**Product:** pneumatic two-jaw angular gripper

**Who needs it and why**
- We sell handling components from a catalogue to builders of gantry loaders.
- Their customers move shafts and crankshafts between machine tools. They need a strong, flat gripper that does not drop a part when the air fails.
- We expect 300 a year. This is a premium product: reliability comes before price, but nothing should be dear without a reason.

**Performance**
- Each jaw swings 22°: from 2° past square to 20° open.
- Closing moment, both jaws together: 324.9 N m at 6 bar.
- Payload 19 kg at 6 bar, held 100 mm ahead of the jaw pivots.
- Without air, the jaws keep closing with at least 70 N m for as long as needed.
- Supply 4 to 8 bar, filtered; opens fully at 4 bar.
- One full stroke in 0.35 s or less at 6 bar.
- Each jaw also bears 500 N along the gripper and 40 N m out of its plane of swing.
- Grip position repeats within 0.1 mm.

**Size, life and surroundings**
- At most 250 mm wide, 195 mm long and 105 mm thick, with the jaws in any position and switch mounts included, without fingers.
- At most 8 kg.
- 5 million strokes, with greasing no more often than every million.
- 0 to 80 °C, dry workshop, IP20.

**Must fit**
- Base: four M10 screws on 154 x 66 mm, with 14 mm centring sleeves.
- Fingers: M8 screws 32 mm apart, with 12 mm centring sleeves, from the front or the side.
- Workpiece support at the front: four M8 screws on 38 x 48 mm.
- Air: G1/8, and also hose-free through the base.
- One M8 inductive switch per jaw (8 mm body, 2 mm range), sold separately.

## Design

**What 325 N m and 19 kg ask for**

At 100 mm from the pivots, 324.9 N m over two jaws is 1,625 N at each finger. With a friction of 0.1 the fingers hold 2 x 0.1 x 1,625 = 325 N, against 186 N for 19 kg. That is a factor of 1.7.

Holding without air conflicts with opening at 4 bar, because whatever closes the jaws then must be overcome by 4 bar. Holding 19 kg by friction alone needs 186 N m, or 3.3 kN at a 56 mm lever. The piston sized below gives only 3.1 kN at 4 bar. So the brief's 70 N m is the sensible aim, and heavy parts need fingers that enclose them.

**One oval piston in a flat body**

The jaws turn on pivots 140 mm apart, and a central piston drives both. With a lever of 54 mm, 22° takes a stroke of 21.1 mm.

A round piston is easier to make. Within 105 mm, less 12 mm for switch holders and two 10.5 mm walls, it can be 72 mm across. Less a 22 mm rod, that gives 2.2 kN at 6 bar. With 1.6 kN of springs it makes 214 N m. Recovering the rest by leverage spreads the open jaws to about 280 mm, past the 250 allowed. Two 72 mm pistons side by side would do, but need two rods, two glands and a thicker body.

An oval of 142 x 61 mm has 7,863 mm², or 7,483 on the rod side. At 6 bar it pulls 4.49 kN. With the jaws square, air and springs give (4,490 + 1,600) N x 56 mm = 341 N m.

The flat wall is the price. Taken as a simply supported strip, 81 mm wide and 7.9 mm thick under the sensor seat, it sees about 63 MPa at 8 bar, before the local rise at four small threads. 7075-T6 plate yields only above 350 MPa, but fatigue at the threads over 5 million strokes must be worked out before release.

**Springs that hold, yet let 4 bar open**

A check valve alone would hold only until it leaked. Springs on the rod side hold for as long as needed, and venting closes the jaws.

Two nested pairs stand 40.5 mm either side of the rod. They give 1.52 kN closed and 2.41 kN open. Four bar gives 3.15 kN, so 0.74 kN remains for friction.

The piston has a 15 mm tail that enters a well in the cover. Without it the springs would have 15 mm less length and go solid before full opening. The outer wire swings between about 460 and 750 MPa, so all four springs are shot-peened.

**Rollers in open forks**

A link from the rod to each jaw would give the same lever, but adds pin joints that must be undone to change a jaw. Instead, a crossbar carries two 12 mm rollers, 32 mm apart, in open forks on the jaws. With its pivot pin out, a jaw slides off sideways.

At 8 bar each roller presses with up to 4.3 kN on a 17.6 mm line, about 1,210 MPa, when the jaws grip wide open. If one finger takes everything, its roller bears twice that force, at about 1,710 MPa. So the rollers are 100Cr6 at 60 HRC and the forks are case-hardened 16MnCr5, ground to 0.03 mm of play.

The joint between rod and crossbar is loaded most when one finger takes everything with the jaws square: 7.6 kN, 16 mm off centre, and 1.5 kN sideways, 7 mm ahead of the joint. That makes about 132 N m. Its M12 screw, class 12.9 at 125 N m, clamps with about 52 kN, and the joint opens near 160 N m by estimate, or at 132 N m if only 44 kN is reached; the scatter of tightening is still to be checked. The rod bush bears about 19 MPa, of some 40 usual for phosphor bronze.

**Pivots that carry the finger loads**

Each jaw is locked to a 16 mm hardened pin in two PTFE-lined bushes, 20 mm long. Gripping wide open at 8 bar, the roller and finger forces add up to 5.2 kN, or 8.2 MPa on each bush. The 500 N and the 40 N m raise that to about 11.5 MPa. If one finger takes everything it is about 20 MPa; such bushes bear 140 when turning slowly. Ground pads on the jaw, 27.9 mm over both in a 28 mm slot, take the thrust.

**Milled aluminium at 300 a year**

The housing is a 170 x 82 x 130 mm block, of which about 0.9 litre remains after machining. That is 2.6 kg in aluminium; in steel it would be 7.2 kg of the 8 allowed.

A casting would still need its bore, slot and seats machined, and 300 a year does not repay the tool. So housing, cover and piston are milled from 7075-T6 plate. Housing and cover are hard-anodised and the bore is then polished for its seal. The rod is turned 42CrMo4, induction-hardened and ground; the crossbar is milled from the same steel.

**Air, switches and bought parts**

Both G1/8 ports are on one side. The rear one opens the jaws, through the cover; the front one closes them, through the floor of the bore. Each has a plugged M5 twin in the base face. At 75 mm/s, 561 cm³/s passes the 4.2 mm throat of the closing port at 40 m/s.

There is no cable inside. A steel flag on each pivot pin passes a clamp for the switch. Magnets in the piston serve an optional position sensor.

Seals (FKM), guide tape, pivot bushes, dowels and screws are bought. The guide tape grows about 2 mm by 80 °C, so its ends stand 4.5 mm apart.

**Closing the springs in without a clamp**

Bushes, rod seal and dowels go into the housing first. The crossbar, screwed to the rod, enters from the front until it rests on the slot's floor. Springs and piston follow from behind.

The M12 piston screw already reaches 4.5 mm into the rod while the springs are free, and draws the piston in. The cover then stands 7.5 mm off, and its six screws reach 14.5 mm. Jaws, pins, front plate, switch holders and flags come last. At service the piston screw lets the springs out again.

**Check against the brief**

- Swing: met, 22.1°.
- Closing moment: to be tested. The lowest value is 341 N m before friction, which leaves friction and spring tolerance only 5 %. Both must be summed before release; if they take more, the bore must grow.
- Payload: met at rest with a factor of 1.7, if that moment is confirmed. A factor of two by friction allows 16.6 kg, so a part of 19 kg must not hang on friction alone, even with air.
- Hold without air: 86 N m before friction at the worst position, so met if friction, spring tolerance and relaxation at 80 °C together take less than 19 %; to be tested. By friction alone this holds only about 4 kg with a factor of two. The user makes the fingers to suit each part, so for every heavier one the catalogue demands fingers that enclose it and are tried with it on the springs alone. An outside pressure-holding valve may be added but cannot replace them, as it holds only until it leaks.
- Opening at 4 bar: met on force; seal friction to be tested.
- Stroke time: 0.28 s at 75 mm/s, to be tested.
- Jaw loads: met on the bushes, at most about 20 of 140 MPa; the pivot pin's bending at its set-screw groove has yet to be calculated.
- Repeatability: to be tested.
- Life and greasing: the springs are laid out for ten million strokes; seals, bushes and a planned greasing every two million are to be tested.
- Size: met, 226 x 174 x 94 mm over the open jaws and switch holders.
- Mass: met, 7.0 kg.
- Temperature: to be tested.
- IP20: met; the openings beside the jaws stay at 10 mm or less, under the 12.5 mm limit.
- Interfaces: met; base M10 on 154 x 66 mm, fingers M8 at 32 mm, front M8 on 38 x 48 mm, sleeves 14 and 12 mm, air G1/8 and M5, switch clamps 8 mm.
- Cost: not costed. Six set-ups on the housing are probably its largest item.

Three weak spots remain. The base pattern leaves only 1 mm of wall beside the sleeve seats. The distance between guide band and rod bush shrinks from 39 to 18 mm as the jaws open, so the piston is guided least well there. The sleeves' side load on that wall and the piston's tilt need a sum before release. The pivots have no seals, which a dry workshop and IP20 do not ask for, so the gripper must stay out of coolant.

design.py (build123d, millimetres) builds the pieces and their assembly, and ends with product, the parts list, where each made piece names the folder of its shop programs. Its other words: bodies: what moves as one, the first standing still; joins: how the copies of a body hold; joints: a tree, each at 0 in the pose drawn; flexible: thin and springy; stops: copies that meet at the end of a range; loops: pins that close a linkage; springs: their two ends; order: each copy with the way it comes from, and how far; show: about six seconds of the product at work; along: threaded on before the wire is fixed; in_place: wound, tied or threaded where it sits; yearly: how many are made in a year; spec: the ratings, loads, sizes and flows of such a product; drives: what moves each axis; tools: tool points with their payload.

FILE: design.py
"""Pneumatic two-jaw angular gripper, size 170, with wide base jaws and spring-held grip.

An oval piston moves a crossbar whose two rollers lie in the forks of both jaws.
Housing, cover, piston, rod and plate have X across the width, Y through the thickness and Z along
the rod toward the jaws; a "depth" is Z from the joint between cover and housing.
"""

import math

from build123d import *


# Holes
G18 = 9.728  # ISO 228 G1/8
THREADS = {2.5: (0.45, 2.05), 4: (0.7, 3.3), 5: (0.8, 4.2), 6: (1, 5), 8: (1.25, 6.8), 10: (1.5, 8.5), 12: (1.75, 10.2), G18: (0.907, 8.8)}  # pitch, tap drill
DRILL_POINT = 140
MOUTH, SMALL_MOUTH = 0.4, 0.2  # lead-in chamfers
EDGE = 0.3  # broken edges, and the seam between cover and housing
ROOT_R = 0.5  # in the seats of hardened pieces
COAT_ROOM = 0.04  # on the diameter of a seat that is H7 once it is hard-anodised

# Housing
WIDTH, THICK, LENGTH = 170, 82, 130
BEVEL, BEVEL_ANGLE = 8, 41
SLOT, SLOT_FLOOR = 28, 76
CORNER, CORNER_R, CORNER_LENGTH = 18, 9, 54
PIVOT_X, PIVOT_DEPTH, PIVOT_D = 70, 105, 16
PIVOT_BUSH_D, PIVOT_BUSH_L, PIVOT_BUSH_SINK, PIVOT_BUSH_LEAD = 18, 20, 0.3, 0.6  # ISO 3547 wrapped bushes in H7 seats, sunk from the slot
PIVOT_BUSH_PRESS = 0.04  # by so much the standard makes a bush larger than its seat
PIVOT_LIP_D = 16.25  # clears the pin, and stops the upper bush
PIVOT_BUSH_END = SLOT / 2 + PIVOT_BUSH_SINK + PIVOT_BUSH_L  # from the middle of the slot
SIDE_X, SIDE_DEPTH, SIDE_D, SIDE_BORE, SIDE_BORE_DEPTH = 74.5, 70, 9, 15, 9  # for ISO 4762 M8
SLEEVE_D, SLEEVE_DEPTH = 12, 4  # seat of a centring sleeve 12 h6, depth
SENSOR_W, SENSOR_LENGTH, SENSOR_SINK = 16.5, 54, 2
SENSOR_PITCH, SENSOR_ROWS, SENSOR_THREAD = 9.5, (21.5, 44), (2.5, 4.5, 6)  # a thread is size, length, drilled depth
SENSOR_EYE_D, SENSOR_EYE_DEPTH, SENSOR_EYE_SINK = 10.5, 35, 0.6
SPARE_PLACES, SPARE_THREAD = ((32, 76), (39.5, 85.5)), (4, 8, 10.5)  # depths
LABEL_L, LABEL_W, LABEL_T, LABEL_DEPTH, LABEL_PLAY = 45, 14, 0.3, 104, 0.2
PORT_A, PORT_B = (-8, 7), (0, 59)  # Y and depth; A opens, B closes
PORT_THREAD = (G18, 10.5, 12)  # 8.5 of full thread, for ISO 1179 studs and DIN 908 plugs
PORT_THROAT, PORT_REACH = 4.2, 18  # of port B

# Cylinder
BORE_L, BORE_W, BORE_DEPTH = 142, 61, 56  # no hole breaks its wall
LEAD_IN, LEAD_IN_ANGLE = 3, 20
STROKE = 21.1
SPRING_X, SPRING_PLAY = (BORE_L - BORE_W) / 2, 1
OUTER_SPRING = dict(wire=5, outer=47, coils=6.25, free=108, rear=-3.5, front=71, hand="right")  # seats by depth
INNER_SPRING = dict(wire=3.8, outer=34.5, coils=10, free=119, rear=-5.5, front=73, hand="left")
BUSH_D, BUSH_L, BUSH_PRESS, BUSH_FLOOR = 28, 15, 0.07, 71.2
BUSH_BORE = 22.04  # pressing in brings it to the rod's size
ROD_SEAL_BORE, ROD_SEAL_CORD, ROD_SEAL_SEAT, ROD_SEAL_FLOOR, ROD_HOLE = 22, 2.5, 26.2, 74.5, 22.5
INLET_X, INLET_D, INLET_FLOOR = 59, 23, 62  # a pocket in the floor, into which port B opens
CROSSING_A, CROSSING_B, CHANNEL_D = (75, -11), (76, 4), 5  # where the air of each port crosses the cover's joint
CHANNELS = ((CROSSING_A, PORT_A[1]), (CROSSING_B, PORT_B[1] - 1))  # place and length

# Cover
COVER_T = 17
BASE_X, BASE_Y, BASE_THREAD = 77, 33, 10
BASE_SLEEVE_D, BASE_SLEEVE_DEPTH = 14, 3  # seat of a centring sleeve 14 h6
COVER_SCREW_XS, COVER_SCREW_Y = (-50, -20, 50), 35.5
COVER_SCREW_L, COVER_SCREW_HOLE, COVER_THREAD = 25, 6.6, (6, 17, 20.5)
NOTCH_W, NOTCH_DEPTH = 12, 6.5
DOWEL_XS, DOWEL_Y, DOWEL_D, DOWEL_L, DOWEL_IN = (-5.5, 10), 35, 4, 20, 10  # unevenly placed, so that the cover fits one way only
DOWEL_DRILL, DOWEL_PRESS, DOWEL_SLIP, DOWEL_VENT = 3.8, 3.99, 4.05, 3  # each dowel lies between two shoulders
SPIGOT_H, SPIGOT_PLAY = 7, 0.1  # its rim is the piston's rear stop
WELL_INSET, WELL_DEPTH = 4, 9  # takes the piston's tail
FEED_D, FEED_H, FEED_AT = 28, 3, (60.5, -8)  # an undercut from the well to the crossing of port A
COVER_SEAL_CORD, COVER_GROOVE = 2, (LEAD_IN, 2.7, 1.6)  # a groove is start, width, depth from the bore
DIRECT_A, DIRECT_B = (44, -11), CROSSING_B  # hose-free ports in the base face
DIRECT_THREAD, DIRECT_SEAT_D, RING_SEAT_DEPTH = (5, 10), 7, 1.15
PLUG_L, PLUG_SINK, PLUG_TIP_D = 5, 1.5, 3.8
SMALL_CORD, CROSSING_SEAT_D = 1.5, 8

# Piston, with Z from its rear stop face
PISTON_PLAY, PISTON_FRONT, HUB_D = 0.2, 27, 40
PISTON_L = BORE_DEPTH - SPIGOT_H - STROKE
TAIL_PLAY, TAIL_GAP, TAIL_LEAD = 0.5, 1, 1  # in the cover's well
TAIL_H = SPIGOT_H + WELL_DEPTH - TAIL_GAP
PISTON_SEAL_CORD, PISTON_GROOVE = 3.5, (3, 4.6, 2.95)
BAND_W, BAND_T, BAND_GAP, BAND_GROOVE = 15, 1.5, 4.5, (9.8, 15.2, 1.55)  # the gap takes the tape's growth when hot
MAGNET_D, MAGNET_H, MAGNET_Z, MAGNET_HOLE, MAGNET_SINK = 6, 3, 17.5, 6.1, 3.3  # under the band, on both sides, so that the piston fits either way
HEAD_BORE, HEAD_FLOOR, ROD_SCREW_HOLE, PISTON_SCREW_L, STATIC_SEAT_D = 19, -2.5, 12.5, 45, 16
ROD_SCREW_MOUTH = 0.65  # in piston and crossbar, clears the fillet under the head of an ISO 4762 M12

# Rod and crossbar
ROD_D, ROD_PLAY, ROD_REAR, ROD_LEAD, ROD_LEAD_ANGLE = 22, 0.04, 12, 2, 20
ROD_REAR_THREAD, ROD_FRONT_THREAD = (12, 41.5, 44.5), (12, 18, 21)
BAR_DEPTH, BAR_T, BAR_W, BAR_GAP, BAR_CORE = 92.5, 18, 27.6, 18.6, 19.4  # two side plates on a core
ROLL_X, ROLL_D, ROLL_L, ROLL_BORE = 16, 12, 18.4, 8.04
ROLL_PIN_D, ROLL_PIN_L, ROLL_PIN_PRESS = 8, 26, 7.98  # ISO 8734, m6
BAR_SEAT_D, BAR_SEAT_DEPTH = 22, 2
BAR_HEAD_FLOOR, BAR_SCREW_L = 3.5, 25  # the screw's head bears so far ahead of the rollers' centres
ROD_FRONT = BAR_DEPTH - BAR_T / 2 + BAR_SEAT_DEPTH
ROD_L = ROD_FRONT - ROD_REAR
ARM = PIVOT_X - ROLL_X

# Jaw, about its pivot, with X outward and Y toward the cover
OPENING, OVERCLOSE = 20, 2
GRIP_REACH = 100  # from the pivots to a workpiece in the user's fingers
JAW_T, JAW_OUT, JAW_IN, JAW_FRONT, JAW_EDGE = 27.6, 31, 38.5, 41, 0.8
JAW_BACK, HEEL_R, NOSE_R = 25, 8, 0.8
FINGER_PITCH, FINGER_X, FINGER_THREAD = 32, 2, (8, 17, 21)  # thread
FORK_PLAY, FORK_ROOT, FORK_TIP, FORK_TIP_R = 0.03, 52.5, 57.5, 0.8
FORK_W = ROLL_D + FORK_PLAY
PRONG, PRONG_END, PRONG_R, THROAT_R = 15, 55, 2, 7
TONGUE_X, TONGUE_T, TONGUE_R = 43, 17.6, 1  # the fork runs between the crossbar's side plates
FORK_CLOSED = math.degrees(math.atan((PIVOT_DEPTH - BAR_DEPTH) / ARM))
FORK_ANGLE = FORK_CLOSED - OVERCLOSE
SWING = FORK_CLOSED + math.degrees(math.atan((BAR_DEPTH + STROKE - PIVOT_DEPTH) / ARM))
PAD_D, PAD_T = 27, 27.9  # the ground thrust pads round the pivot bore, and the size over them

# Pivot pin and flag
PIN_PLAY, PIN_PROUD, PIN_SHORT, PIN_CHAMFER, PIN_THREAD = 0.04, 1, 0.5, 1.5, (4, 7, 9.5)
PIN_L = THICK + PIN_PROUD - PIN_SHORT
PIN_HEAD_D, PIN_HEAD_GAP, PIN_RELIEF_D, PIN_RELIEF_W = 17.6, 0.3, 15.4, 2  # the head stops on the lower bush, and the set screw draws it clear
PIN_HEAD_H = THICK / 2 - PIVOT_BUSH_END - PIN_HEAD_GAP - PIN_SHORT
CONE_ANGLE, CONE_APEX, CONE_TIP_D, GROOVE_R, SET_SCREW_L = 120, 6.4, 2, 0.8, 8  # an ISO 4027 cone point in the pin's groove; the apex is a radius
FLAG_T, FLAG_W, FLAG_TAIL, FLAG_REACH, FLAG_H, FLAG_R, FLAG_CLIP, FLAG_HOLE = 1.5, 8, 5, 24.5, 10, 1.5, 1.5, 4.3
FLAG_ANGLES = {1: 45, -1: 54}  # as set, right and left, from the line between the pivots
WASHER_D, WASHER_T, WASHER_B, FLAG_SCREW_L = 7, 1.2, 1.2, 8

# Switch bracket, with X along the switch, away from the flag
BRACKET_L, BRACKET_W, BRACKET_H, BRACKET_R = 16, 20, 12, 1
BRACKET_X, BRACKET_DEPTH, BRACKET_ANGLE = 48.5, 79, 46
BRACKET_ROW, BRACKET_PITCH, BRACKET_TRAVEL = 6.6, 7, 2
RECESS_W, RECESS_DEPTH, BRACKET_HOLE = 5.2, 2.6, 2.9
SWITCH_D, SWITCH_STOP_D, SWITCH_STOP_T, SLIT = 8, 7, 0.5, 1.2  # for a flush M8 inductive switch with a range of 2 mm
BRACKET_SCREW_L, CLAMP_SCREW_L, BRACKET_THREAD = 16, 8, (2.5, 9, 10.5)

# Centre plate
PLATE_W, PLATE_H, PLATE_T, PLATE_CLIP = 58, 66, 7, 5
PLATE_PITCH_X, PLATE_PITCH_Y, PLATE_HOLE = 38, 48, 8.5
PLATE_SCREW_L, PLATE_THREAD = 20, (8, 16, 20)
COUNTERSINK_PLAY = 0.4

SIDES = (1, -1)
UP, DOWN, REAR, FRONT, RIGHT = (0, 1, 0), (0, -1, 0), (0, 0, -1), (0, 0, 1), (1, 0, 0)
ON_BASE = (Align.CENTER, Align.CENTER, Align.MIN)


def bracket_place(side):
    """A bracket on the broad face, as the gripper lies."""
    return Location((side * BRACKET_X, -BRACKET_DEPTH, THICK), (0, 0, 90 + side * (90 - BRACKET_ANGLE)))


def bracket_screws(side):
    return [bracket_place(side) * Pos(k * BRACKET_PITCH / 2, -side * BRACKET_ROW) for k in SIDES]


# Hole patterns
FACE = THICK / 2
PIVOTS = [(s * PIVOT_X, FACE, PIVOT_DEPTH) for s in SIDES]
SIDE_HOLES = [(s * SIDE_X, FACE, SIDE_DEPTH) for s in SIDES]
SENSOR_HOLES = [(s * SENSOR_PITCH / 2, FACE - SENSOR_SINK, z) for z in SENSOR_ROWS for s in SIDES]
SPARE_HOLES = [(s * x, FACE, z) for s in SIDES for x, z in SPARE_PLACES]
BRACKET_HOLES = [(p.position.X, FACE, -p.position.Y) for s in SIDES for p in bracket_screws(s)]
PORTS = [(WIDTH / 2, *port) for port in (PORT_A, PORT_B)]
COVER_SCREWS = [(s * x, s * COVER_SCREW_Y) for s in SIDES for x in COVER_SCREW_XS]
DOWELS = [(x, s * DOWEL_Y) for x, s in zip(DOWEL_XS, SIDES)]
CROSSINGS = [CROSSING_A, CROSSING_B]
MAGNETS = [(0, s * (BORE_W / 2 - BAND_GROOVE[2]), MAGNET_Z) for s in SIDES]
BASE_HOLES = [(s * BASE_X, k * BASE_Y) for s in SIDES for k in (s, -s)]
SPRINGS = [(s * SPRING_X, 0) for s in SIDES]
ROLLERS = [(s * ROLL_X, 0) for s in SIDES]
PLATE_SCREWS = [(s * PLATE_PITCH_X / 2, k * PLATE_PITCH_Y / 2) for s in SIDES for k in (s, -s)]
FRONT_FINGER_HOLES = [(FINGER_X - k * FINGER_PITCH, -JAW_FRONT, 0) for k in (0, 1)]
OUTER_FINGER_HOLE, SET_SCREW_HOLE = (JAW_OUT, -FINGER_PITCH, 0), (JAW_OUT, 0, 0)


def tan(degrees):
    return math.tan(math.radians(degrees))


def at_z(points, z):
    return [(x, y, z) for x, y in points]


def facing(normal, points):
    """Places on a face whose outward normal is given."""
    return Locations(*[Plane(origin=p, z_dir=normal).location for p in points])


def hole(*steps, mouth=MOUTH, point=False):
    """A stepped hole down from z = 0: (diameter, depth) for each step, a chamfered mouth, and the drill's point if it is blind."""
    outline, top = [(0, 0), (steps[0][0] / 2 + mouth, 0)], mouth
    for d, depth in steps:
        outline += [(d / 2, -top), (d / 2, -depth)]
        top = depth
    outline.append((0, -top - point * steps[-1][0] / 2 / tan(DRILL_POINT / 2)))
    with BuildPart(mode=Mode.PRIVATE) as cutter:
        with BuildSketch(Plane.XZ):
            Polygon(*dict.fromkeys(outline), align=None)
        revolve(axis=Axis.Z)
    return cutter.part


def tapped(size, length, drilled, seat=None, point=True):
    steps = ([seat] if seat else []) + [(size, length), (THREADS[size][1], drilled)]
    return hole(*steps, mouth=MOUTH if size > 3 else SMALL_MOUTH, point=point)


def oval(inset=0):
    """The outline of the bore, or of something that lies so far inside it."""
    with BuildSketch(mode=Mode.PRIVATE) as outline:
        SlotOverall(BORE_L - 2 * inset, BORE_W - 2 * inset)
    return outline.sketch


def oval_groove(start, width, depth):
    with BuildPart(mode=Mode.PRIVATE) as groove:
        with BuildSketch(Plane.XY.offset(start)):
            add(oval(-1))
            add(oval(depth), mode=Mode.SUBTRACT)
        extrude(amount=width)
    return groove.part


def make_housing():
    with BuildPart() as housing:
        Box(WIDTH, THICK, LENGTH, align=ON_BASE)
        chamfer(housing.edges() - housing.edges().filter_by(Axis.X).group_by(Axis.Z)[-1], EDGE)
        with BuildSketch(Plane.YZ):
            for s in SIDES:
                bevel = [(s * FACE, LENGTH - BEVEL * tan(BEVEL_ANGLE)), (s * FACE, LENGTH), (s * (FACE - BEVEL), LENGTH)]
                Polygon(*bevel[::s], align=None)
            with Locations((0, SLOT_FLOOR)):
                Rectangle(SLOT, LENGTH, align=(Align.CENTER, Align.MIN))
        extrude(amount=WIDTH, both=True, mode=Mode.SUBTRACT)

        # Lead-ins of the jaw slot, at the front and at both sides
        with BuildSketch(Plane.YZ):
            with Locations((0, LENGTH)):
                Trapezoid(SLOT + 2 * MOUTH, MOUTH, 45, rotation=180, align=(Align.CENTER, Align.MIN))
        extrude(amount=WIDTH, both=True, mode=Mode.SUBTRACT)
        for s in SIDES:
            with BuildSketch(Plane.YZ.offset(s * WIDTH / 2)):
                with Locations((0, SLOT_FLOOR - MOUTH)):
                    Rectangle(SLOT + 2 * MOUTH, LENGTH, align=(Align.CENTER, Align.MIN))
            extrude(amount=-s * MOUTH, taper=45, mode=Mode.SUBTRACT)

        # Corner pockets, for the heads of screws through the cover
        with BuildSketch():
            with GridLocations(WIDTH, THICK, 2, 2):
                RectangleRounded(2 * CORNER, 2 * CORNER, CORNER_R)
        extrude(amount=CORNER_LENGTH, mode=Mode.SUBTRACT)

        # Cylinder, spring seats and rod gland
        extrude(oval(), amount=BORE_DEPTH, mode=Mode.SUBTRACT)
        extrude(oval(-LEAD_IN * tan(LEAD_IN_ANGLE)), amount=LEAD_IN, taper=LEAD_IN_ANGLE, mode=Mode.SUBTRACT)
        with facing(REAR, at_z(SPRINGS, BORE_DEPTH)):
            add(hole(*[(s["outer"] + SPRING_PLAY, s["front"] - BORE_DEPTH) for s in (OUTER_SPRING, INNER_SPRING)]), mode=Mode.SUBTRACT)
        with facing(REAR, [(0, 0, BORE_DEPTH)]):
            add(hole((BUSH_D, BUSH_FLOOR - BORE_DEPTH), (ROD_SEAL_SEAT, ROD_SEAL_FLOOR - BORE_DEPTH), (ROD_HOLE, SLOT_FLOOR - BORE_DEPTH)), mode=Mode.SUBTRACT)
        with facing(REAR, [(INLET_X, 0, BORE_DEPTH)]):
            add(hole((INLET_D, INLET_FLOOR - BORE_DEPTH), mouth=0), mode=Mode.SUBTRACT)

        # Rear face
        with facing(REAR, at_z(COVER_SCREWS, 0)):
            add(tapped(*COVER_THREAD), mode=Mode.SUBTRACT)
        with facing(REAR, at_z(DOWELS, 0)):
            add(hole((DOWEL_PRESS, DOWEL_IN), (DOWEL_DRILL, DOWEL_IN + 2), point=True), mode=Mode.SUBTRACT)
        for place, length in CHANNELS:
            with facing(REAR, at_z([place], 0)):
                add(hole((CHANNEL_D, length), mouth=0, point=True), mode=Mode.SUBTRACT)

        # Air ports, ISO 228 G1/8: A leads through the cover, B into the bore's floor
        with facing(RIGHT, PORTS):
            add(tapped(*PORT_THREAD, point=False), mode=Mode.SUBTRACT)
        with facing(RIGHT, PORTS[1:]):
            add(hole((PORT_THROAT, PORT_REACH), mouth=0), mode=Mode.SUBTRACT)

        # Pivot bores, with the seats of both bushes bored from the underside, and side mounting
        with facing(UP, PIVOTS):
            add(hole((PIVOT_LIP_D, THICK)), mode=Mode.SUBTRACT)
        for mouth in (-FACE, SLOT / 2):
            with facing(DOWN, [(x, mouth, z) for x, _, z in PIVOTS]):
                add(hole((PIVOT_BUSH_D, PIVOT_BUSH_END - mouth)), mode=Mode.SUBTRACT)
        with facing(UP, SIDE_HOLES):
            add(hole((SIDE_BORE, SIDE_BORE_DEPTH), (SIDE_D, THICK)), mode=Mode.SUBTRACT)
        with facing(DOWN, [(x, -FACE, z) for x, _, z in SIDE_HOLES]):
            add(hole((SLEEVE_D + COAT_ROOM, SLEEVE_DEPTH)), mode=Mode.SUBTRACT)

        # Broad face: seat of the position sensor, recess of the type plate, threads for brackets
        broad = Plane(origin=(0, FACE, 0), x_dir=RIGHT, z_dir=DOWN)
        with BuildSketch(broad):
            SlotOverall(2 * SENSOR_LENGTH, SENSOR_W, rotation=90)
        extrude(amount=SENSOR_SINK, mode=Mode.SUBTRACT)
        with BuildSketch(broad):
            SlotOverall(2 * (SENSOR_LENGTH + EDGE), SENSOR_W + 2 * EDGE, rotation=90)
        extrude(amount=EDGE, taper=45, mode=Mode.SUBTRACT)
        with BuildSketch(broad):
            with Locations((0, LABEL_DEPTH)):
                SlotOverall(LABEL_L, LABEL_W)
        extrude(amount=LABEL_T, mode=Mode.SUBTRACT)
        with facing(UP, [(0, FACE - SENSOR_SINK, SENSOR_EYE_DEPTH)]):
            add(hole((SENSOR_EYE_D, SENSOR_EYE_SINK), mouth=0), mode=Mode.SUBTRACT)
        for places, thread in ((SENSOR_HOLES, SENSOR_THREAD), (SPARE_HOLES, SPARE_THREAD), (BRACKET_HOLES, BRACKET_THREAD)):
            with facing(UP, places):
                add(tapped(*thread), mode=Mode.SUBTRACT)

        # Front face
        with facing(FRONT, at_z(PLATE_SCREWS, LENGTH)):
            add(tapped(*PLATE_THREAD), mode=Mode.SUBTRACT)
    return housing.part


def make_cover():
    with BuildPart() as cover:
        with BuildSketch():
            Rectangle(WIDTH, THICK)
        extrude(amount=-COVER_T)
        chamfer(cover.edges() - cover.edges().filter_by(Axis.Z), EDGE)

        # Spigot with its seal groove, and the well inside it
        extrude(oval(SPIGOT_PLAY), amount=SPIGOT_H)
        add(oval_groove(*COVER_GROOVE), mode=Mode.SUBTRACT)
        with BuildSketch(Plane.XY.offset(-WELL_DEPTH)):
            add(oval(WELL_INSET))
        extrude(amount=WELL_DEPTH + SPIGOT_H, mode=Mode.SUBTRACT)
        chamfer(cover.faces().sort_by(Axis.Z)[-1].edges(), MOUTH)

        # Screw heads lie in notches that are open to the long edges
        with BuildSketch(Plane.XY.offset(-COVER_T)):
            with Locations(*[(x, math.copysign(FACE, y)) for x, y in COVER_SCREWS]):
                SlotCenterToCenter(2 * (FACE - COVER_SCREW_Y), NOTCH_W, rotation=90)
        extrude(amount=NOTCH_DEPTH, mode=Mode.SUBTRACT)
        with facing(FRONT, at_z(COVER_SCREWS, 0)):
            add(hole((COVER_SCREW_HOLE, COVER_T), mouth=0), mode=Mode.SUBTRACT)
        with facing(FRONT, at_z(DOWELS, 0)):
            add(hole((DOWEL_SLIP, DOWEL_L - DOWEL_IN), (DOWEL_DRILL, DOWEL_L - DOWEL_IN + 2), point=True), mode=Mode.SUBTRACT)
            add(hole((DOWEL_VENT, COVER_T), mouth=0), mode=Mode.SUBTRACT)

        # Base mounting, M10 with centring sleeves
        with facing(FRONT, at_z(BASE_HOLES, 0)):
            add(hole((BASE_THREAD, COVER_T)), mode=Mode.SUBTRACT)
        with facing(REAR, at_z(BASE_HOLES, -COVER_T)):
            add(hole((BASE_SLEEVE_D + COAT_ROOM, BASE_SLEEVE_DEPTH), mouth=SMALL_MOUTH), mode=Mode.SUBTRACT)

        # Hose-free ports, M5 with a seat for an O-ring 4 x 1.5
        with facing(REAR, at_z([DIRECT_A, DIRECT_B], -COVER_T)):
            add(hole((DIRECT_SEAT_D, RING_SEAT_DEPTH), DIRECT_THREAD, (THREADS[5][1], COVER_T + SPIGOT_H), mouth=0), mode=Mode.SUBTRACT)

        # Air crossings, and the way of port A into the well
        with facing(FRONT, at_z(CROSSINGS, 0)):
            add(hole((CROSSING_SEAT_D, RING_SEAT_DEPTH), (THREADS[5][1], WELL_DEPTH), mouth=0, point=True), mode=Mode.SUBTRACT)
        with Locations((*FEED_AT, -WELL_DEPTH)):
            Cylinder(FEED_D / 2, FEED_H, align=ON_BASE, mode=Mode.SUBTRACT)
    return cover.part


def make_piston():
    with BuildPart() as piston:
        extrude(oval(PISTON_PLAY), amount=PISTON_FRONT)
        chamfer(piston.edges().group_by(Axis.Z)[0] + piston.edges().group_by(Axis.Z)[-1], MOUTH)
        extrude(oval(WELL_INSET + TAIL_PLAY), amount=-TAIL_H)  # the tail gives the springs their length
        chamfer(piston.faces().sort_by(Axis.Z)[0].edges(), TAIL_LEAD)
        Cylinder(HUB_D / 2, PISTON_L, align=ON_BASE)  # its end is the front stop
        for groove in (PISTON_GROOVE, BAND_GROOVE):
            add(oval_groove(*groove), mode=Mode.SUBTRACT)
        with facing(FRONT, at_z(SPRINGS, PISTON_L)):
            add(hole(*[(s["outer"] + SPRING_PLAY, SPIGOT_H + PISTON_L - s["rear"]) for s in (OUTER_SPRING, INNER_SPRING)], mouth=0), mode=Mode.SUBTRACT)
        seat = SPIGOT_H + PISTON_L - ROD_REAR
        with facing(FRONT, [(0, 0, PISTON_L)]):
            add(hole((ROD_D, seat), (STATIC_SEAT_D, seat + RING_SEAT_DEPTH), (ROD_SCREW_HOLE, PISTON_L + TAIL_H)), mode=Mode.SUBTRACT)
        with facing(REAR, [(0, 0, -TAIL_H)]):
            add(hole((HEAD_BORE, TAIL_H + HEAD_FLOOR)), mode=Mode.SUBTRACT)
        with facing(REAR, [(0, 0, HEAD_FLOOR)]):
            add(hole((ROD_SCREW_HOLE, PISTON_L), mouth=ROD_SCREW_MOUTH), mode=Mode.SUBTRACT)
        for normal, place in zip((UP, DOWN), MAGNETS):
            with facing(normal, [place]):
                add(hole((MAGNET_HOLE, MAGNET_SINK), mouth=0, point=True), mode=Mode.SUBTRACT)
    return piston.part


def make_piston_rod():
    with BuildPart() as rod:
        r, lead = (ROD_D - ROD_PLAY) / 2, ROD_LEAD * tan(ROD_LEAD_ANGLE)
        with BuildSketch(Plane.XZ):
            Polygon((0, 0), (r - lead, 0), (r, ROD_LEAD), (r, ROD_L - ROOT_R), (r - ROOT_R, ROD_L), (0, ROD_L), align=None)
        revolve(axis=Axis.Z)
        for normal, z, thread in ((REAR, 0, ROD_REAR_THREAD), (FRONT, ROD_L, ROD_FRONT_THREAD)):
            with facing(normal, [(0, 0, z)]):
                add(tapped(*thread), mode=Mode.SUBTRACT)
    return rod.part


def make_rod_bush():
    with BuildPart() as bush:
        with BuildSketch():
            Circle((BUSH_D + BUSH_PRESS) / 2)
            Circle(BUSH_BORE / 2, mode=Mode.SUBTRACT)
        extrude(amount=BUSH_L)
        chamfer(bush.edges().filter_by(GeomType.CIRCLE), MOUTH)
    return bush.part


def countersunk(d, through, depth):
    """The seat of a DIN 7991 screw, whose head is 2 d across."""
    return hole((through, depth), mouth=(2 * d + COUNTERSINK_PLAY - through) / 2)


def make_crossbar():  # lies as the jaws do, Y toward the cover
    with BuildPart() as bar:
        with BuildSketch():
            SlotCenterToCenter(2 * ROLL_X, BAR_T)
        extrude(amount=BAR_W / 2, both=True)
        chamfer(bar.edges().filter_by(Plane.XY), MOUTH)
        with BuildSketch():
            Rectangle(2 * (ROLL_X + BAR_T), 2 * BAR_T)
            with Locations((0, -BAR_HEAD_FLOOR)):
                Rectangle(BAR_CORE, BAR_T, align=(Align.CENTER, Align.MIN), mode=Mode.SUBTRACT)
        extrude(amount=BAR_GAP / 2, both=True, mode=Mode.SUBTRACT)
        for s in SIDES:
            with facing((0, 0, s), at_z(ROLLERS, s * BAR_W / 2)):
                add(hole((ROLL_PIN_PRESS, BAR_W)), mode=Mode.SUBTRACT)
        with facing(UP, [(0, BAR_T / 2, 0)]):
            add(hole((BAR_SEAT_D, BAR_SEAT_DEPTH), (ROD_SCREW_HOLE, BAR_T)), mode=Mode.SUBTRACT)
        with facing(DOWN, [(0, -BAR_HEAD_FLOOR, 0)]):
            add(hole((ROD_SCREW_HOLE, BAR_T), mouth=ROD_SCREW_MOUTH), mode=Mode.SUBTRACT)
    return bar.part


def make_roller():
    with BuildPart() as roller:
        add(tube(ROLL_D, ROLL_BORE, ROLL_L))
        chamfer(roller.edges().filter_by(GeomType.CIRCLE), MOUTH)
    return roller.part


def on_fork(along, across):
    """A point of the jaw, along the fork from the pivot and across it toward the cover."""
    point = Vector(-along, across).rotate(Axis.Z, -FORK_ANGLE)
    return point.X, point.Y


def jaw_outline(fork=FORK_W):
    heel = (JAW_OUT, JAW_BACK - JAW_OUT * tan(OPENING))  # the back lies along the slot's floor when open
    throat = (-JAW_IN, JAW_IN * tan(FORK_ANGLE) - PRONG / math.cos(math.radians(FORK_ANGLE)))
    prongs = [(on_fork(PRONG_END, PRONG)[0], JAW_BACK), on_fork(PRONG_END, -PRONG)]
    noses = [(-JAW_IN, -JAW_FRONT), (JAW_OUT, -JAW_FRONT)]
    tips = [on_fork(FORK_TIP, s * fork / 2) for s in SIDES]
    roots = [on_fork(FORK_ROOT, s * fork / 2) for s in SIDES]
    with BuildSketch(mode=Mode.PRIVATE) as outline:
        with BuildLine():
            Polyline(roots[1], tips[1], prongs[1], throat, *noses, heel, (0, JAW_BACK), prongs[0], tips[0], roots[0])
            ThreePointArc(roots[0], on_fork(FORK_ROOT - fork / 2, 0), roots[1])
        make_face()
        for corners, radius in (([heel], HEEL_R), ([throat], THROAT_R), (prongs, PRONG_R), (tips, FORK_TIP_R), (noses, NOSE_R)):
            fillet([outline.vertices().sort_by_distance(corner)[0] for corner in corners], radius)
    return outline.sketch


def make_jaw():
    with BuildPart() as jaw:
        extrude(jaw_outline(), amount=JAW_T / 2, both=True, dir=FRONT)
        chamfer([edge for face in jaw.faces().filter_by(Plane.XY) for edge in face.edges()], JAW_EDGE)

        # Tongue, thrust pads and pivot bore
        with BuildSketch(Plane.XZ):
            with Locations(*[(-TONGUE_X - JAW_T / 2, s * (TONGUE_T + JAW_T) / 2) for s in SIDES]):
                RectangleRounded(JAW_T, JAW_T, TONGUE_R)
        extrude(amount=JAW_FRONT, both=True, mode=Mode.SUBTRACT)
        Cylinder(PAD_D / 2, PAD_T)
        for s in SIDES:
            with facing((0, 0, s), [(0, 0, s * PAD_T / 2)]):
                add(hole((PIVOT_D, PAD_T)), mode=Mode.SUBTRACT)

        # Finger mounting, M8 with centring sleeves; the hole in line with the pivot also takes the set screw
        sleeve = (SLEEVE_D, SLEEVE_DEPTH)
        with facing(DOWN, FRONT_FINGER_HOLES):
            add(tapped(*FINGER_THREAD, seat=sleeve), mode=Mode.SUBTRACT)
        with facing(RIGHT, [OUTER_FINGER_HOLE]):
            add(tapped(*FINGER_THREAD, seat=sleeve), mode=Mode.SUBTRACT)
        with facing(RIGHT, [SET_SCREW_HOLE]):
            add(hole(sleeve, (FINGER_THREAD[0], JAW_OUT)), mode=Mode.SUBTRACT)
        floors = [f for f in jaw.faces().filter_by(GeomType.PLANE) if len(f.outer_wire().edges()) == 1 and abs(f.outer_wire().edge().radius - SLEEVE_D / 2) < ROOT_R]
        fillet([f.outer_wire().edge() for f in floors], ROOT_R)
    return jaw.part


def make_pivot_pin():
    with BuildPart() as pin:
        r, head, relief, middle = (PIVOT_D - PIN_PLAY) / 2, PIN_HEAD_D / 2, PIN_RELIEF_D / 2, FACE - PIN_SHORT
        flank = (r - CONE_APEX) * tan(CONE_ANGLE / 2)
        with BuildSketch(Plane.XZ) as half:
            Polygon((0, 0), (head - MOUTH, 0), (head, MOUTH), (head, PIN_HEAD_H),  # head, relief and groove
                    (relief, PIN_HEAD_H), (relief, PIN_HEAD_H + PIN_RELIEF_W), (r, PIN_HEAD_H + PIN_RELIEF_W),
                    (r, middle - flank), (CONE_APEX, middle), (r, middle + flank),
                    (r, PIN_L - PIN_CHAMFER), (r - PIN_CHAMFER, PIN_L), (0, PIN_L), align=None)
            fillet(half.vertices().sort_by_distance((CONE_APEX, middle))[0], GROOVE_R)
        revolve(axis=Axis.Z)
        with facing(FRONT, [(0, 0, PIN_L)]):
            add(tapped(*PIN_THREAD), mode=Mode.SUBTRACT)
    return pin.part


def plate_outline():
    with BuildSketch(mode=Mode.PRIVATE) as outline:
        Rectangle(PLATE_W, PLATE_H)
        chamfer(outline.vertices(), PLATE_CLIP)
    return outline.sketch


def make_centre_plate():
    with BuildPart() as plate:
        extrude(plate_outline(), amount=PLATE_T)
        chamfer(plate.faces().sort_by(Axis.Z)[-1].edges(), MOUTH)
        with facing(FRONT, at_z(PLATE_SCREWS, PLATE_T)):
            add(countersunk(PLATE_THREAD[0], PLATE_HOLE, PLATE_T), mode=Mode.SUBTRACT)
    return plate.part


def make_flag():
    with BuildPart() as flag:
        with BuildSketch(Plane.XZ) as side:
            inner = (FLAG_REACH - FLAG_T, FLAG_T)
            Polygon((-FLAG_TAIL, 0), (FLAG_REACH, 0), (FLAG_REACH, FLAG_H), (inner[0], FLAG_H), inner, (-FLAG_TAIL, FLAG_T), align=None)
            fillet(side.vertices().sort_by_distance(inner)[0], FLAG_R)
            fillet(side.vertices().sort_by_distance((FLAG_REACH, 0))[0], FLAG_R + FLAG_T)
        extrude(amount=FLAG_W / 2, both=True)
        chamfer(flag.edges().filter_by(Axis.Z).group_by(Axis.X)[0], FLAG_CLIP)
        Hole(FLAG_HOLE / 2)
    return flag.part


def bracket_outline():
    with BuildSketch(mode=Mode.PRIVATE) as outline:
        RectangleRounded(BRACKET_L, BRACKET_W, BRACKET_R)
    return outline.sketch


def make_right_bracket():
    with BuildPart() as bracket:
        extrude(bracket_outline(), amount=BRACKET_H)
        for width, depth in ((RECESS_W, RECESS_DEPTH), (BRACKET_HOLE, BRACKET_H)):  # slides on its screws to set the gap
            with BuildSketch(Plane.XY.offset(BRACKET_H)):
                with Locations((0, -BRACKET_ROW)):
                    SlotCenterToCenter(BRACKET_PITCH + BRACKET_TRAVEL, width)
            extrude(amount=-depth, mode=Mode.SUBTRACT)
        with facing(RIGHT, [(BRACKET_L / 2, 0, BRACKET_H / 2)]):  # the switch goes in up to a lip
            add(hole((SWITCH_D, BRACKET_L - SWITCH_STOP_T), (SWITCH_STOP_D, BRACKET_L)), mode=Mode.SUBTRACT)
        with facing(FRONT, [(0, BRACKET_ROW, BRACKET_H)]):
            add(hole((RECESS_W, RECESS_DEPTH), (BRACKET_HOLE, BRACKET_H / 2), (BRACKET_THREAD[0], BRACKET_H), mouth=0), mode=Mode.SUBTRACT)
        with Locations((0, BRACKET_W / 2, BRACKET_H / 2)):
            Box(BRACKET_L, BRACKET_W, SLIT, mode=Mode.SUBTRACT)
    return bracket.part


def make_left_bracket():
    with BuildPart() as bracket:
        add(make_right_bracket())
        mirror(about=Plane.XZ, mode=Mode.REPLACE)
    return bracket.part


def make_type_plate():
    with BuildPart() as plate:
        with BuildSketch():
            SlotOverall(LABEL_L - 2 * LABEL_PLAY, LABEL_W - 2 * LABEL_PLAY)
        extrude(amount=LABEL_T)
    return plate.part


def tube(outer, inner, length):
    with BuildPart() as ring:
        with BuildSketch():
            Circle(outer / 2)
            Circle(inner / 2, mode=Mode.SUBTRACT)
        extrude(amount=length)
    return ring.part


def coil(spring):
    return tube(spring["outer"], spring["outer"] - 2 * spring["wire"], spring["front"] - spring["rear"])


def make_outer_spring():
    return coil(OUTER_SPRING)


def make_inner_spring():
    return coil(INNER_SPRING)


# Bought parts
def o_ring(bore, cord):
    with BuildPart() as ring:
        Torus((bore + cord) / 2, cord / 2)
    return ring.part


def oval_ring(cord, groove):
    """A seal of round cord in the middle of its groove, squeezed between the groove's floor and the bore."""
    start, width, depth = groove
    path = oval(depth / 2).wire().moved(Pos(0, 0, start + width / 2))
    with BuildPart() as ring:
        with BuildSketch(Plane(origin=path @ 0, z_dir=path % 0)):
            Circle(cord / 2)
        sweep(path=path)
    return ring.part


def make_guide_band():
    start, width, depth = BAND_GROOVE
    with BuildPart() as band:
        with BuildSketch(Plane.XY.offset(start + (width - BAND_W) / 2)):
            add(oval(depth - BAND_T))
            add(oval(depth), mode=Mode.SUBTRACT)
            with Locations((0, BORE_W / 2)):
                Rectangle(BAND_GAP, 4 * BAND_T, mode=Mode.SUBTRACT)
        extrude(amount=BAND_W)
    return band.part


def cap_screw(d, length):
    """ISO 4762."""
    head, key = {2.5: (4.5, 2), 4: (7, 3), 6: (10, 5), 12: (18, 10)}[d]
    with BuildPart() as screw:
        Cylinder(head / 2, d, align=ON_BASE)
        chamfer(screw.edges().sort_by(Axis.Z)[-1], d / 12)
        with BuildSketch():
            Circle(d / 2)
        extrude(amount=-length)
        chamfer(screw.faces().sort_by(Axis.Z)[0].edges(), d / 10)
        with BuildSketch(Plane.XY.offset(d)):
            RegularPolygon(key / 2, 6, major_radius=False)
        extrude(amount=-0.55 * d, mode=Mode.SUBTRACT)
    return screw.part


def countersunk_screw(d, length, key):
    """DIN 7991, with the origin in the top of its head."""
    rim, tip = COUNTERSINK_PLAY / 2, d / 10
    with BuildPart() as screw:
        with BuildSketch(Plane.XZ):
            Polygon((0, 0), (0, -length), (d / 2 - tip, -length), (d / 2, tip - length), (d / 2, -rim - d / 2), (d, -rim), (d, 0), align=None)
        revolve(axis=Axis.Z)
        with BuildSketch():
            RegularPolygon(key / 2, 6, major_radius=False)
        extrude(amount=-0.44 * d, mode=Mode.SUBTRACT)
    return screw.part


def set_screw(d, length, tip, angle):
    """ISO 4026 with a flat point, ISO 4027 with a cone."""
    with BuildPart() as screw:
        with BuildSketch(Plane.XZ):
            Polygon((0, 0), (0, -length), (tip / 2, -length), (d / 2, (d - tip) / 2 / tan(angle / 2) - length), (d / 2, 0), align=None)
        revolve(axis=Axis.Z)
        with BuildSketch():
            RegularPolygon(d / 4, 6, major_radius=False)
        extrude(amount=-0.39 * d, mode=Mode.SUBTRACT)
    return screw.part


def chamfered_pin(d, length, edge):
    with BuildPart() as pin:
        Cylinder(d / 2, length, align=ON_BASE)
        chamfer(pin.edges().filter_by(GeomType.CIRCLE), edge)
    return pin.part


def make_pivot_bush():
    """ISO 3547, wrapped; its joint lies toward the jaws' front, where it bears no load."""
    with BuildPart() as bush:
        Cylinder((PIVOT_BUSH_D + PIVOT_BUSH_PRESS) / 2, PIVOT_BUSH_L, align=ON_BASE)
        chamfer(bush.edges().filter_by(GeomType.CIRCLE), PIVOT_BUSH_LEAD, PIVOT_BUSH_LEAD * tan(LEAD_IN_ANGLE), reference=bush.faces().filter_by(GeomType.CYLINDER)[0])
        Hole(PIVOT_D / 2)
        chamfer(bush.edges().filter_by(GeomType.CIRCLE).sort_by(SortBy.RADIUS)[:2], SMALL_MOUTH)
        with Locations((0, -PIVOT_BUSH_D / 2, 0)):
            Box(SMALL_MOUTH, PIVOT_BUSH_D, 3 * PIVOT_BUSH_L, mode=Mode.SUBTRACT)
    return bush.part


def make_lock_washer():
    with BuildPart() as washer:
        add(tube(WASHER_D, WASHER_D - 2 * WASHER_B, WASHER_T))
        with Locations(Location((WASHER_D / 2, 0, WASHER_T / 2), (30, 0, 0))):
            Box(WASHER_D / 2, WASHER_B / 5, 4 * WASHER_T, mode=Mode.SUBTRACT)
    return washer.part


# Places. The gripper lies on its broad face, jaws toward -y, closed by its springs.
def at_depth(depth, x=0, y=0):
    return Location((0, 0, FACE), (90, 0, 0)) * Pos(x, y, depth)


def from_rear(depth, x=0, y=0):
    return at_depth(depth, x, y) * Rot(180, 0, 0)


def pivot(side):
    return Location((side * PIVOT_X, -PIVOT_DEPTH, FACE), (0, 0, -side * OVERCLOSE))


def jaw_place(side):
    return pivot(side) * Rot(0, 90 - side * 90, 0)


def pin_place(side):
    return pivot(side) * Pos(0, 0, PIN_SHORT - FACE)


def flag_place(side):
    return Location((side * PIVOT_X, -PIVOT_DEPTH, THICK + PIN_PROUD), (0, 0, 90 + side * (90 - FLAG_ANGLES[side])))

if __name__ == "__main__":
    jaw, pin, flag, washer = make_jaw(), make_pivot_pin(), make_flag(), make_lock_washer()
    outer_spring, inner_spring, pivot_bush = make_outer_spring(), make_inner_spring(), make_pivot_bush()
    dowel, magnet = chamfered_pin(DOWEL_D, DOWEL_L, MOUTH), chamfered_pin(MAGNET_D, MAGNET_H, SMALL_MOUTH)
    plug, lock_screw = set_screw(5, PLUG_L, PLUG_TIP_D, 90), set_screw(8, SET_SCREW_L, CONE_TIP_D, CONE_ANGLE)
    roller, roller_pin = make_roller(), chamfered_pin(ROLL_PIN_D, ROLL_PIN_L, MOUTH)
    crossing_seal = o_ring(CROSSING_SEAT_D - 2 * SMALL_CORD, SMALL_CORD)
    cover_screw, plate_screw = cap_screw(6, COVER_SCREW_L), countersunk_screw(8, PLATE_SCREW_L, key=5)
    flag_screw, bracket_screw, clamp_screw = cap_screw(4, FLAG_SCREW_L), cap_screw(2.5, BRACKET_SCREW_L), cap_screw(2.5, CLAMP_SCREW_L)
    head_seat = Pos(0, 0, BRACKET_H - RECESS_DEPTH)
    assembly = Compound(children=[
        at_depth(0) * make_housing(),  # Housing-1
        at_depth(BUSH_FLOOR - BUSH_L) * make_rod_bush(),  # Rod bush-1
        at_depth((BUSH_FLOOR + ROD_SEAL_FLOOR) / 2) * o_ring(ROD_SEAL_BORE, ROD_SEAL_CORD),  # Rod seal-1
        *[pivot(s) * Pos(0, 0, z) * pivot_bush for s in SIDES for z in (PIVOT_BUSH_END - PIVOT_BUSH_L, -PIVOT_BUSH_END)],  # Pivot bush
        *[at_depth(DOWEL_IN - DOWEL_L, *p) * dowel for p in DOWELS],  # Dowel
        *[at_depth(OUTER_SPRING["rear"], *p) * outer_spring for p in SPRINGS],  # Outer spring
        *[at_depth(INNER_SPRING["rear"], *p) * inner_spring for p in SPRINGS],  # Inner spring
        at_depth(SPIGOT_H) * make_piston(),  # Piston-1
        at_depth(SPIGOT_H) * oval_ring(PISTON_SEAL_CORD, PISTON_GROOVE),  # Piston seal-1
        at_depth(SPIGOT_H) * make_guide_band(),  # Guide band-1
        *[at_depth(SPIGOT_H + z, x, y - s * MAGNET_SINK) * Rot(-s * 90, 0, 0) * magnet for s, (x, y, z) in zip(SIDES, MAGNETS)],  # Magnet
        at_depth(ROD_REAR - RING_SEAT_DEPTH / 2) * o_ring(STATIC_SEAT_D - 2 * SMALL_CORD, SMALL_CORD),  # Piston screw seal-1
        at_depth(ROD_REAR) * make_piston_rod(),  # Piston rod-1
        from_rear(SPIGOT_H + HEAD_FLOOR) * cap_screw(12, PISTON_SCREW_L),  # Piston screw-1
        Location((0, -BAR_DEPTH, FACE)) * make_crossbar(),  # Crossbar-1
        *[Location((x, -BAR_DEPTH, FACE - ROLL_L / 2)) * roller for x, _ in ROLLERS],  # Roller
        *[Location((x, -BAR_DEPTH, FACE - ROLL_PIN_L / 2)) * roller_pin for x, _ in ROLLERS],  # Roller pin
        at_depth(BAR_DEPTH + BAR_HEAD_FLOOR) * cap_screw(12, BAR_SCREW_L),  # Crossbar screw-1
        at_depth(0) * make_cover(),  # Cover-1
        at_depth(0) * oval_ring(COVER_SEAL_CORD, COVER_GROOVE),  # Cover seal-1
        *[at_depth(-RING_SEAT_DEPTH / 2, *p) * crossing_seal for p in CROSSINGS],  # Crossing seal
        *[from_rear(PLUG_SINK - COVER_T, *p) * plug for p in (DIRECT_A, DIRECT_B)],  # Port plug
        *[from_rear(NOTCH_DEPTH - COVER_T, *p) * cover_screw for p in COVER_SCREWS],  # Cover screw
        *[jaw_place(s) * jaw for s in SIDES],  # Jaw
        *[pin_place(s) * pin for s in SIDES],  # Pivot pin
        *[jaw_place(s) * Location((CONE_APEX + CONE_TIP_D / 2 / tan(CONE_ANGLE / 2) + SET_SCREW_L, 0, 0), (0, 90, 0)) * lock_screw for s in SIDES],  # Set screw
        at_depth(LENGTH) * make_centre_plate(),  # Centre plate-1
        *[at_depth(LENGTH + PLATE_T, *p) * plate_screw for p in PLATE_SCREWS],  # Plate screw
        *[flag_place(s) * flag for s in SIDES],  # Flag
        *[flag_place(s) * Pos(0, 0, FLAG_T) * washer for s in SIDES],  # Lock washer
        *[flag_place(s) * Pos(0, 0, FLAG_T + WASHER_T) * flag_screw for s in SIDES],  # Flag screw
        bracket_place(1) * make_right_bracket(),  # Right bracket-1
        bracket_place(-1) * make_left_bracket(),  # Left bracket-1
        *[p * head_seat * bracket_screw for s in SIDES for p in bracket_screws(s)],  # Bracket screw
        *[bracket_place(s) * Pos(0, s * BRACKET_ROW) * head_seat * clamp_screw for s in SIDES],  # Clamp screw
        Location((0, -LABEL_DEPTH, THICK - LABEL_T)) * make_type_plate(),  # Type plate-1
    ])


def copies(name, count):
    return [f"{name}-{k + 1}" for k in range(count)]


def point(place):
    return list(place.position)


def seal(size, grams):
    return {"bought": size, "material": "rubber FKM", "finish": "black rubber", "grams": grams}


def din_7991(d, length, grams):
    thread = {"male": True, "d": d, "pitch": THREADS[d][0], "from": [0, 0, -(d + COUNTERSINK_PLAY) / 2], "to": [0, 0, -length]}
    return {"bought": f"countersunk socket screw DIN 7991 M{d}x{length}, 10.9", "material": "steel", "finish": "zinc steel", "grams": grams, "threads": [thread]}


def jaw_body(k):
    return [f"{name}-{k}" for name in ("Jaw", "Pivot pin", "Set screw", "Flag", "Lock washer", "Flag screw")]


def bush_steps(k, side):
    """The upper bush goes in through the slot, and a mandrel presses it home through the lower seat."""
    return [
        {"put": [f"Pivot bush-{2 * k - 1}"], "path": [[0, 0, -PIVOT_BUSH_L - 4], [side * 40, 0, 0]]},
        {"put": [f"Pivot bush-{2 * k}"], "from": UNDER, "travel": 35}]


def jaw_steps(k, side):
    way = [side * math.cos(math.radians(FORK_CLOSED)), -math.sin(math.radians(FORK_CLOSED)), 0]  # along its fork
    return [
        {"put": [f"Jaw-{k}"], "from": way, "travel": 90},
        {"put": [f"Pivot pin-{k}"], "from": UNDER, "travel": 90},
        {"put": [f"Set screw-{k}"], "from": [side * math.cos(math.radians(OVERCLOSE)), -math.sin(math.radians(OVERCLOSE)), 0], "travel": 30}]


TOP, UNDER, BEHIND, AHEAD = [0, 0, 1], [0, 0, -1], [0, 1, 0], [0, -1, 0]
BORE_AREA = (BORE_L - BORE_W) * BORE_W + math.pi * BORE_W ** 2 / 4
CLOSING_AREA = BORE_AREA - math.pi * ROD_D ** 2 / 4
NOMINAL_BAR, HIGHEST_BAR = 6, 8
CLOSING_MOMENT, JAW_MOMENT, JAW_FORCE = 324.9, 40, 500  # N m of both jaws at 6 bar; N m and N that one jaw bears
SQUARE = round(ARM * (tan(FORK_CLOSED) - tan(FORK_ANGLE)), 1)  # the piston's way from its stop to where the jaws stand square
OLIVE, BLACK = "#9a8e6a anodised aluminium", "#1b1b20 anodised aluminium"

product = {
    "name": "Pneumatic two-jaw angular gripper, size 170",
    "yearly": 300,
    "pieces": {
        "Housing": {"folder": "housing", "material": "aluminium 7075-T6", "finish": OLIVE},
        "Cover": {"folder": "cover", "material": "aluminium 7075-T6", "finish": OLIVE},
        "Piston": {"folder": "piston", "material": "aluminium 7075-T6", "finish": "anodised aluminium"},
        "Piston rod": {"folder": "piston_rod", "material": "alloy steel 42CrMo4", "finish": "ground steel"},
        "Rod bush": {"folder": "rod_bush", "material": "phosphor bronze", "finish": "bronze"},
        "Crossbar": {"folder": "crossbar", "material": "alloy steel 42CrMo4", "finish": "blackened steel"},
        "Roller": {"folder": "roller", "material": "bearing steel 100Cr6", "finish": "ground steel"},
        "Jaw": {"folder": "jaw", "material": "case-hardening steel 16MnCr5", "finish": "#2c303d blackened steel"},
        "Pivot pin": {"folder": "pivot_pin", "material": "case-hardening steel 16MnCr5", "finish": "#57524b blackened steel"},
        # Patented wire EN 10270-1 DH, shot-peened. All four give 1520 N closed and 2410 N open. The outer ones work at 460 to 750 MPa,
        # the inner at 500 to 760, which is within what EN 13906-1 allows for ten million cycles.
        "Outer spring": {"folder": "outer_spring", "material": "spring steel", "finish": "steel"},
        "Inner spring": {"folder": "inner_spring", "material": "spring steel", "finish": "steel"},
        "Centre plate": {"folder": "centre_plate", "material": "steel C45", "finish": "blackened steel"},
        "Flag": {"folder": "flag", "material": "stainless steel 430", "finish": "stainless steel"},  # ferritic, so that the switches have their full range
        "Right bracket": {"folder": "right_bracket", "material": "aluminium 7075-T6", "finish": BLACK},
        "Left bracket": {"folder": "left_bracket", "material": "aluminium 7075-T6", "finish": BLACK},
        "Type plate": {"folder": "type_plate", "material": "PET", "finish": "#2450e0 plastic"},
        "Piston seal": seal(f"oval piston seal for a bore of {BORE_L} x {BORE_W}, cord 3.5, FKM", 6),
        "Cover seal": seal("O-ring 107 x 2, FKM, laid in an oval groove", 2),
        "Rod seal": seal("O-ring 22 x 2.5, FKM", 0.7),
        "Piston screw seal": seal("ORING 13x1.5", 0.1),
        "Crossing seal": seal("ORING 5x1.5", 0.1),
        "Guide band": {"bought": "piston guide tape 15 x 1.5, carbon-filled PTFE", "material": "PTFE", "finish": "#3a3a3a plastic", "grams": 16, "flexible": True},
        "Magnet": {"bought": "MAGNET 6x3"},  # of a grade for 120 deg C, such as N42H
        "Dowel": {"bought": "hardened dowel pin 4 m6 x 20, steel, ISO 8734", "material": "hardened steel, 60 HRC", "finish": "ground steel", "grams": 2},
        "Roller pin": {"bought": "hardened dowel pin 8 m6 x 26, steel, ISO 8734", "material": "hardened steel, 60 HRC", "finish": "ground steel", "grams": 10},
        "Pivot bush": {"bought": "wrapped composite bush 16 x 18 x 20", "material": "mild steel strip with sintered bronze and PTFE lining", "finish": "tin-plated steel", "grams": 8},
        "Lock washer": {"bought": "spring lock washer M4, DIN 7980, square section, 4.1 x 7 x 1.2", "material": "zinc steel", "finish": "zinc steel", "grams": 0.2},
        "Piston screw": {"bought": "ISO4762 M12x45"},  # threaded to the head; 60 N m
        "Crossbar screw": {"bought": "ISO4762 M12x25"},  # class 12.9; 125 N m keeps the joint shut when one finger takes the whole force
        "Cover screw": {"bought": "ISO4762 M6x25", "finish": "zinc steel"},
        "Plate screw": din_7991(8, PLATE_SCREW_L, 10),
        "Set screw": {"bought": "cone-point set screw ISO 4027 M8x8, 45H", "material": "steel", "finish": "blackened steel", "grams": 2,
                      "threads": [{"male": True, "d": 8, "pitch": THREADS[8][0], "from": [0, 0, 0], "to": [0, 0, (8 - CONE_TIP_D) / 2 / tan(CONE_ANGLE / 2) - SET_SCREW_L]}]},
        "Port plug": {"bought": "ISO4026 M5x5", "finish": "zinc steel"},  # set in thread sealant
        "Flag screw": {"bought": "ISO4762 M4x8", "finish": "zinc steel"},
        "Bracket screw": {"bought": "ISO4762 M2.5x16", "finish": "zinc steel"},
        "Clamp screw": {"bought": "ISO4762 M2.5x8", "finish": "zinc steel"},
    },
    "bodies": {
        "housing": ["Housing-1"],
        "piston": ["Piston-1", "Piston seal-1", "Guide band-1", *copies("Magnet", 2), "Piston screw seal-1", "Piston rod-1", "Piston screw-1", "Crossbar-1", "Crossbar screw-1",
                   *copies("Roller pin", 2), *copies("Roller", 2)],
        "right jaw": jaw_body(1),
        "left jaw": jaw_body(2),
    },
    # The screws of piston, crossbar, cover, plate and brackets and the set screws are also held by medium threadlocker
    "joins": [
        ["Rod bush-1", "Housing-1", "press"],
        *[[copy, "Housing-1", "press"] for copy in copies("Dowel", 2) + copies("Pivot bush", 4)],
        *[[pin, "Crossbar-1", "press"] for pin in copies("Roller pin", 2)],
        *[[magnet, "Piston-1", "glue"] for magnet in copies("Magnet", 2)],
        ["Type plate-1", "Housing-1", "glue"],
    ],
    # A flag that is aimed at 53 degrees signals closed, one at 75 open, and the brackets slide 2 mm for the gap.
    "joints": [
        {"name": "piston", "type": "slide", "on": "housing", "moves": "piston", "at": point(at_depth(BORE_DEPTH)), "axis": AHEAD, "range": [0, STROKE]},
        *[{"name": name, "type": "hinge", "on": "housing", "moves": name, "at": point(pivot(s)), "axis": [0, 0, s], "range": [0, SWING]}
          for name, s in (("right jaw", 1), ("left jaw", -1))],
    ],
    "loops": [
        {"between": [name, "piston"], "type": "slot", "at": [s * ROLL_X, -BAR_DEPTH, FACE], "axis": TOP, "along": [-s * ARM, PIVOT_DEPTH - BAR_DEPTH, 0]}
        for name, s in (("right jaw", 1), ("left jaw", -1))],
    "stops": [
        {"joint": "piston", "at": 0, "between": ["Piston-1", "Cover-1"]},
        {"joint": "piston", "at": STROKE, "between": ["Piston-1", "Housing-1"]},
    ],
    "springs": [
        {"copy": f"{name}-{k + 1}", "from": ["housing", point(at_depth(spring["front"], *p))], "to": ["piston", point(at_depth(spring["rear"], *p))]}
        for name, spring in (("Outer spring", OUTER_SPRING), ("Inner spring", INNER_SPRING)) for k, p in enumerate(SPRINGS)],
    # Supply: filtered air, 4 to 8 bar, from an outside 5/2 valve; port A opens, port B closes, and venting both lets the springs close.
    # There is no electric part and no cable: the two 24 V switches for the brackets are sold separately.
    "drives": [{"joint": "piston", "by": ["Housing-1", "Piston-1"], "rated": round(CLOSING_AREA * NOMINAL_BAR / 10), "peak": round(CLOSING_AREA * HIGHEST_BAR / 10), "speed": 75}],
    # The payload is rated at 6 bar. Without air the springs keep a quarter of the grip: enough for a workpiece that the fingers enclose,
    # or for 4 kg held by friction (0.1, with a safety of 2); a heavier one then needs the pressure-holding valve that is sold separately.
    "tools": [{"on": "Jaw-1", "at": [0, -PIVOT_DEPTH - GRIP_REACH, FACE], "payload_kg": 19}],
    # Bore, rod and seals get a film of seal grease; forks, rollers, pads and pins a high-pressure grease, with a store in each fork's root.
    # Both are renewed every 2 million cycles.
    "order": [
        {"put": ["Housing-1"]},
        *bush_steps(1, 1),
        *bush_steps(2, -1),
        {"put": ["Rod seal-1"], "from": BEHIND, "travel": 85},
        {"put": ["Rod bush-1"], "from": BEHIND, "travel": 85},
        {"put": copies("Dowel", 2), "from": BEHIND, "travel": 20},
        {"group": "rod", "steps": [
            {"put": ["Crossbar-1"]},
            {"put": copies("Roller", 2), "from": AHEAD, "travel": 20},
            {"put": copies("Roller pin", 2), "from": TOP, "travel": 30},
            {"put": ["Piston rod-1"], "from": BEHIND, "travel": 15},
            {"put": ["Crossbar screw-1"], "from": AHEAD, "travel": 40}]},
        {"put": ["@rod"], "from": AHEAD, "travel": 125},
        {"put": copies("Outer spring", 2), "from": BEHIND, "travel": 85},
        {"put": copies("Inner spring", 2), "from": BEHIND, "travel": 85},
        {"group": "piston", "steps": [
            {"put": ["Piston-1"]},
            {"put": ["Magnet-1"], "from": TOP, "travel": 10},
            {"put": ["Magnet-2"], "from": UNDER, "travel": 10},
            {"put": ["Piston screw seal-1"], "from": AHEAD, "travel": 30},
            {"put": ["Piston seal-1"], "from": BEHIND, "travel": 30},
            {"put": ["Guide band-1"], "in_place": "wound"}]},
        {"put": ["@piston"], "from": BEHIND, "travel": 60},
        # With the crossbar on the slot's floor, this screw is 4.5 mm in the rod while the springs are still free. It draws the piston
        # onto the rod and into the bore, and lets the springs out again at service.
        {"put": ["Piston screw-1"], "from": BEHIND, "travel": 60},
        {"group": "cover", "steps": [
            {"put": ["Cover-1"]},
            {"put": ["Cover seal-1"], "from": AHEAD, "travel": 12},
            {"put": copies("Crossing seal", 2), "from": AHEAD, "travel": 12},
            {"put": copies("Port plug", 2), "from": BEHIND, "travel": 12}]},
        # The crossbar holds the springs, and the cover stands 7.5 mm off; its screws reach 14.5 mm and draw it down in turn.
        {"put": ["@cover"], "from": BEHIND, "travel": 40},
        {"put": copies("Cover screw", 6), "from": BEHIND, "travel": 40},
        *jaw_steps(1, 1),
        *jaw_steps(2, -1),
        {"put": ["Centre plate-1"], "from": AHEAD, "travel": 30},
        {"put": copies("Plate screw", 4), "from": AHEAD, "travel": 35},
        {"put": ["Right bracket-1", "Left bracket-1"], "from": TOP, "travel": 20},
        {"put": copies("Bracket screw", 4) + copies("Clamp screw", 2), "from": TOP, "travel": 25},
        {"put": copies("Flag", 2), "from": TOP, "travel": 20},
        {"put": copies("Lock washer", 2), "from": TOP, "travel": 20},
        {"put": copies("Flag screw", 2), "from": TOP, "travel": 25},
        {"put": ["Type plate-1"], "from": TOP, "travel": 20},
    ],
    "show": [
        {"move": {"piston": STROKE}, "seconds": 1.2},
        {"move": {"piston": STROKE}, "seconds": 0.5},
        {"move": {"piston": SQUARE}, "seconds": 1.2},
        {"move": {"piston": SQUARE}, "seconds": 0.9},
        {"move": {"piston": STROKE}, "seconds": 1.1},
        {"move": {"piston": 0}, "seconds": 1.1},
    ],
    "spec": {
        "grams": 7000,
        "ip": 20,
        # From each side port to its twin in the base face, up to the plug. Both need the area of a 3 mm bore;
        # behind the piston A has it as a wide slit of 1 mm
        "flows": [
            {"of": "air", "bar": NOMINAL_BAR, "in": point(at_depth(port[1], WIDTH / 2 - 2, port[0])), "out": point(at_depth(PLUG_SINK + PLUG_L + 1 - COVER_T, *twin)), "bore": bore}
            for port, twin, bore in ((PORT_A, DIRECT_A, TAIL_GAP), (PORT_B, DIRECT_B, 3))],
        "mates": [["Housing-1", "G1/8"], ["Cover-1", "M10"], ["Jaw-1", "M8"]],
        "work": [{"drive": "piston", "by": "fluid", "out": "right jaw", "travel": OPENING + OVERCLOSE, "newtons": 1000 * CLOSING_MOMENT, "rated": round(CLOSING_AREA * NOMINAL_BAR / 10)}],
        "loads": [
            {"in": "Housing-1", "bar": HIGHEST_BAR},
            *[{"joint": name, "newton_metres": CLOSING_MOMENT / 2} for name in ("right jaw", "left jaw")],
            *[{"on": jaw, "newtons": JAW_FORCE, "way": AHEAD} for jaw in copies("Jaw", 2)],
            {"on": "Jaw-1", "newtons": 1000 * JAW_MOMENT / GRIP_REACH, "way": [0, 0, -1], "at": [PIVOT_X, -PIVOT_DEPTH - GRIP_REACH, FACE]},
        ],
    },
}
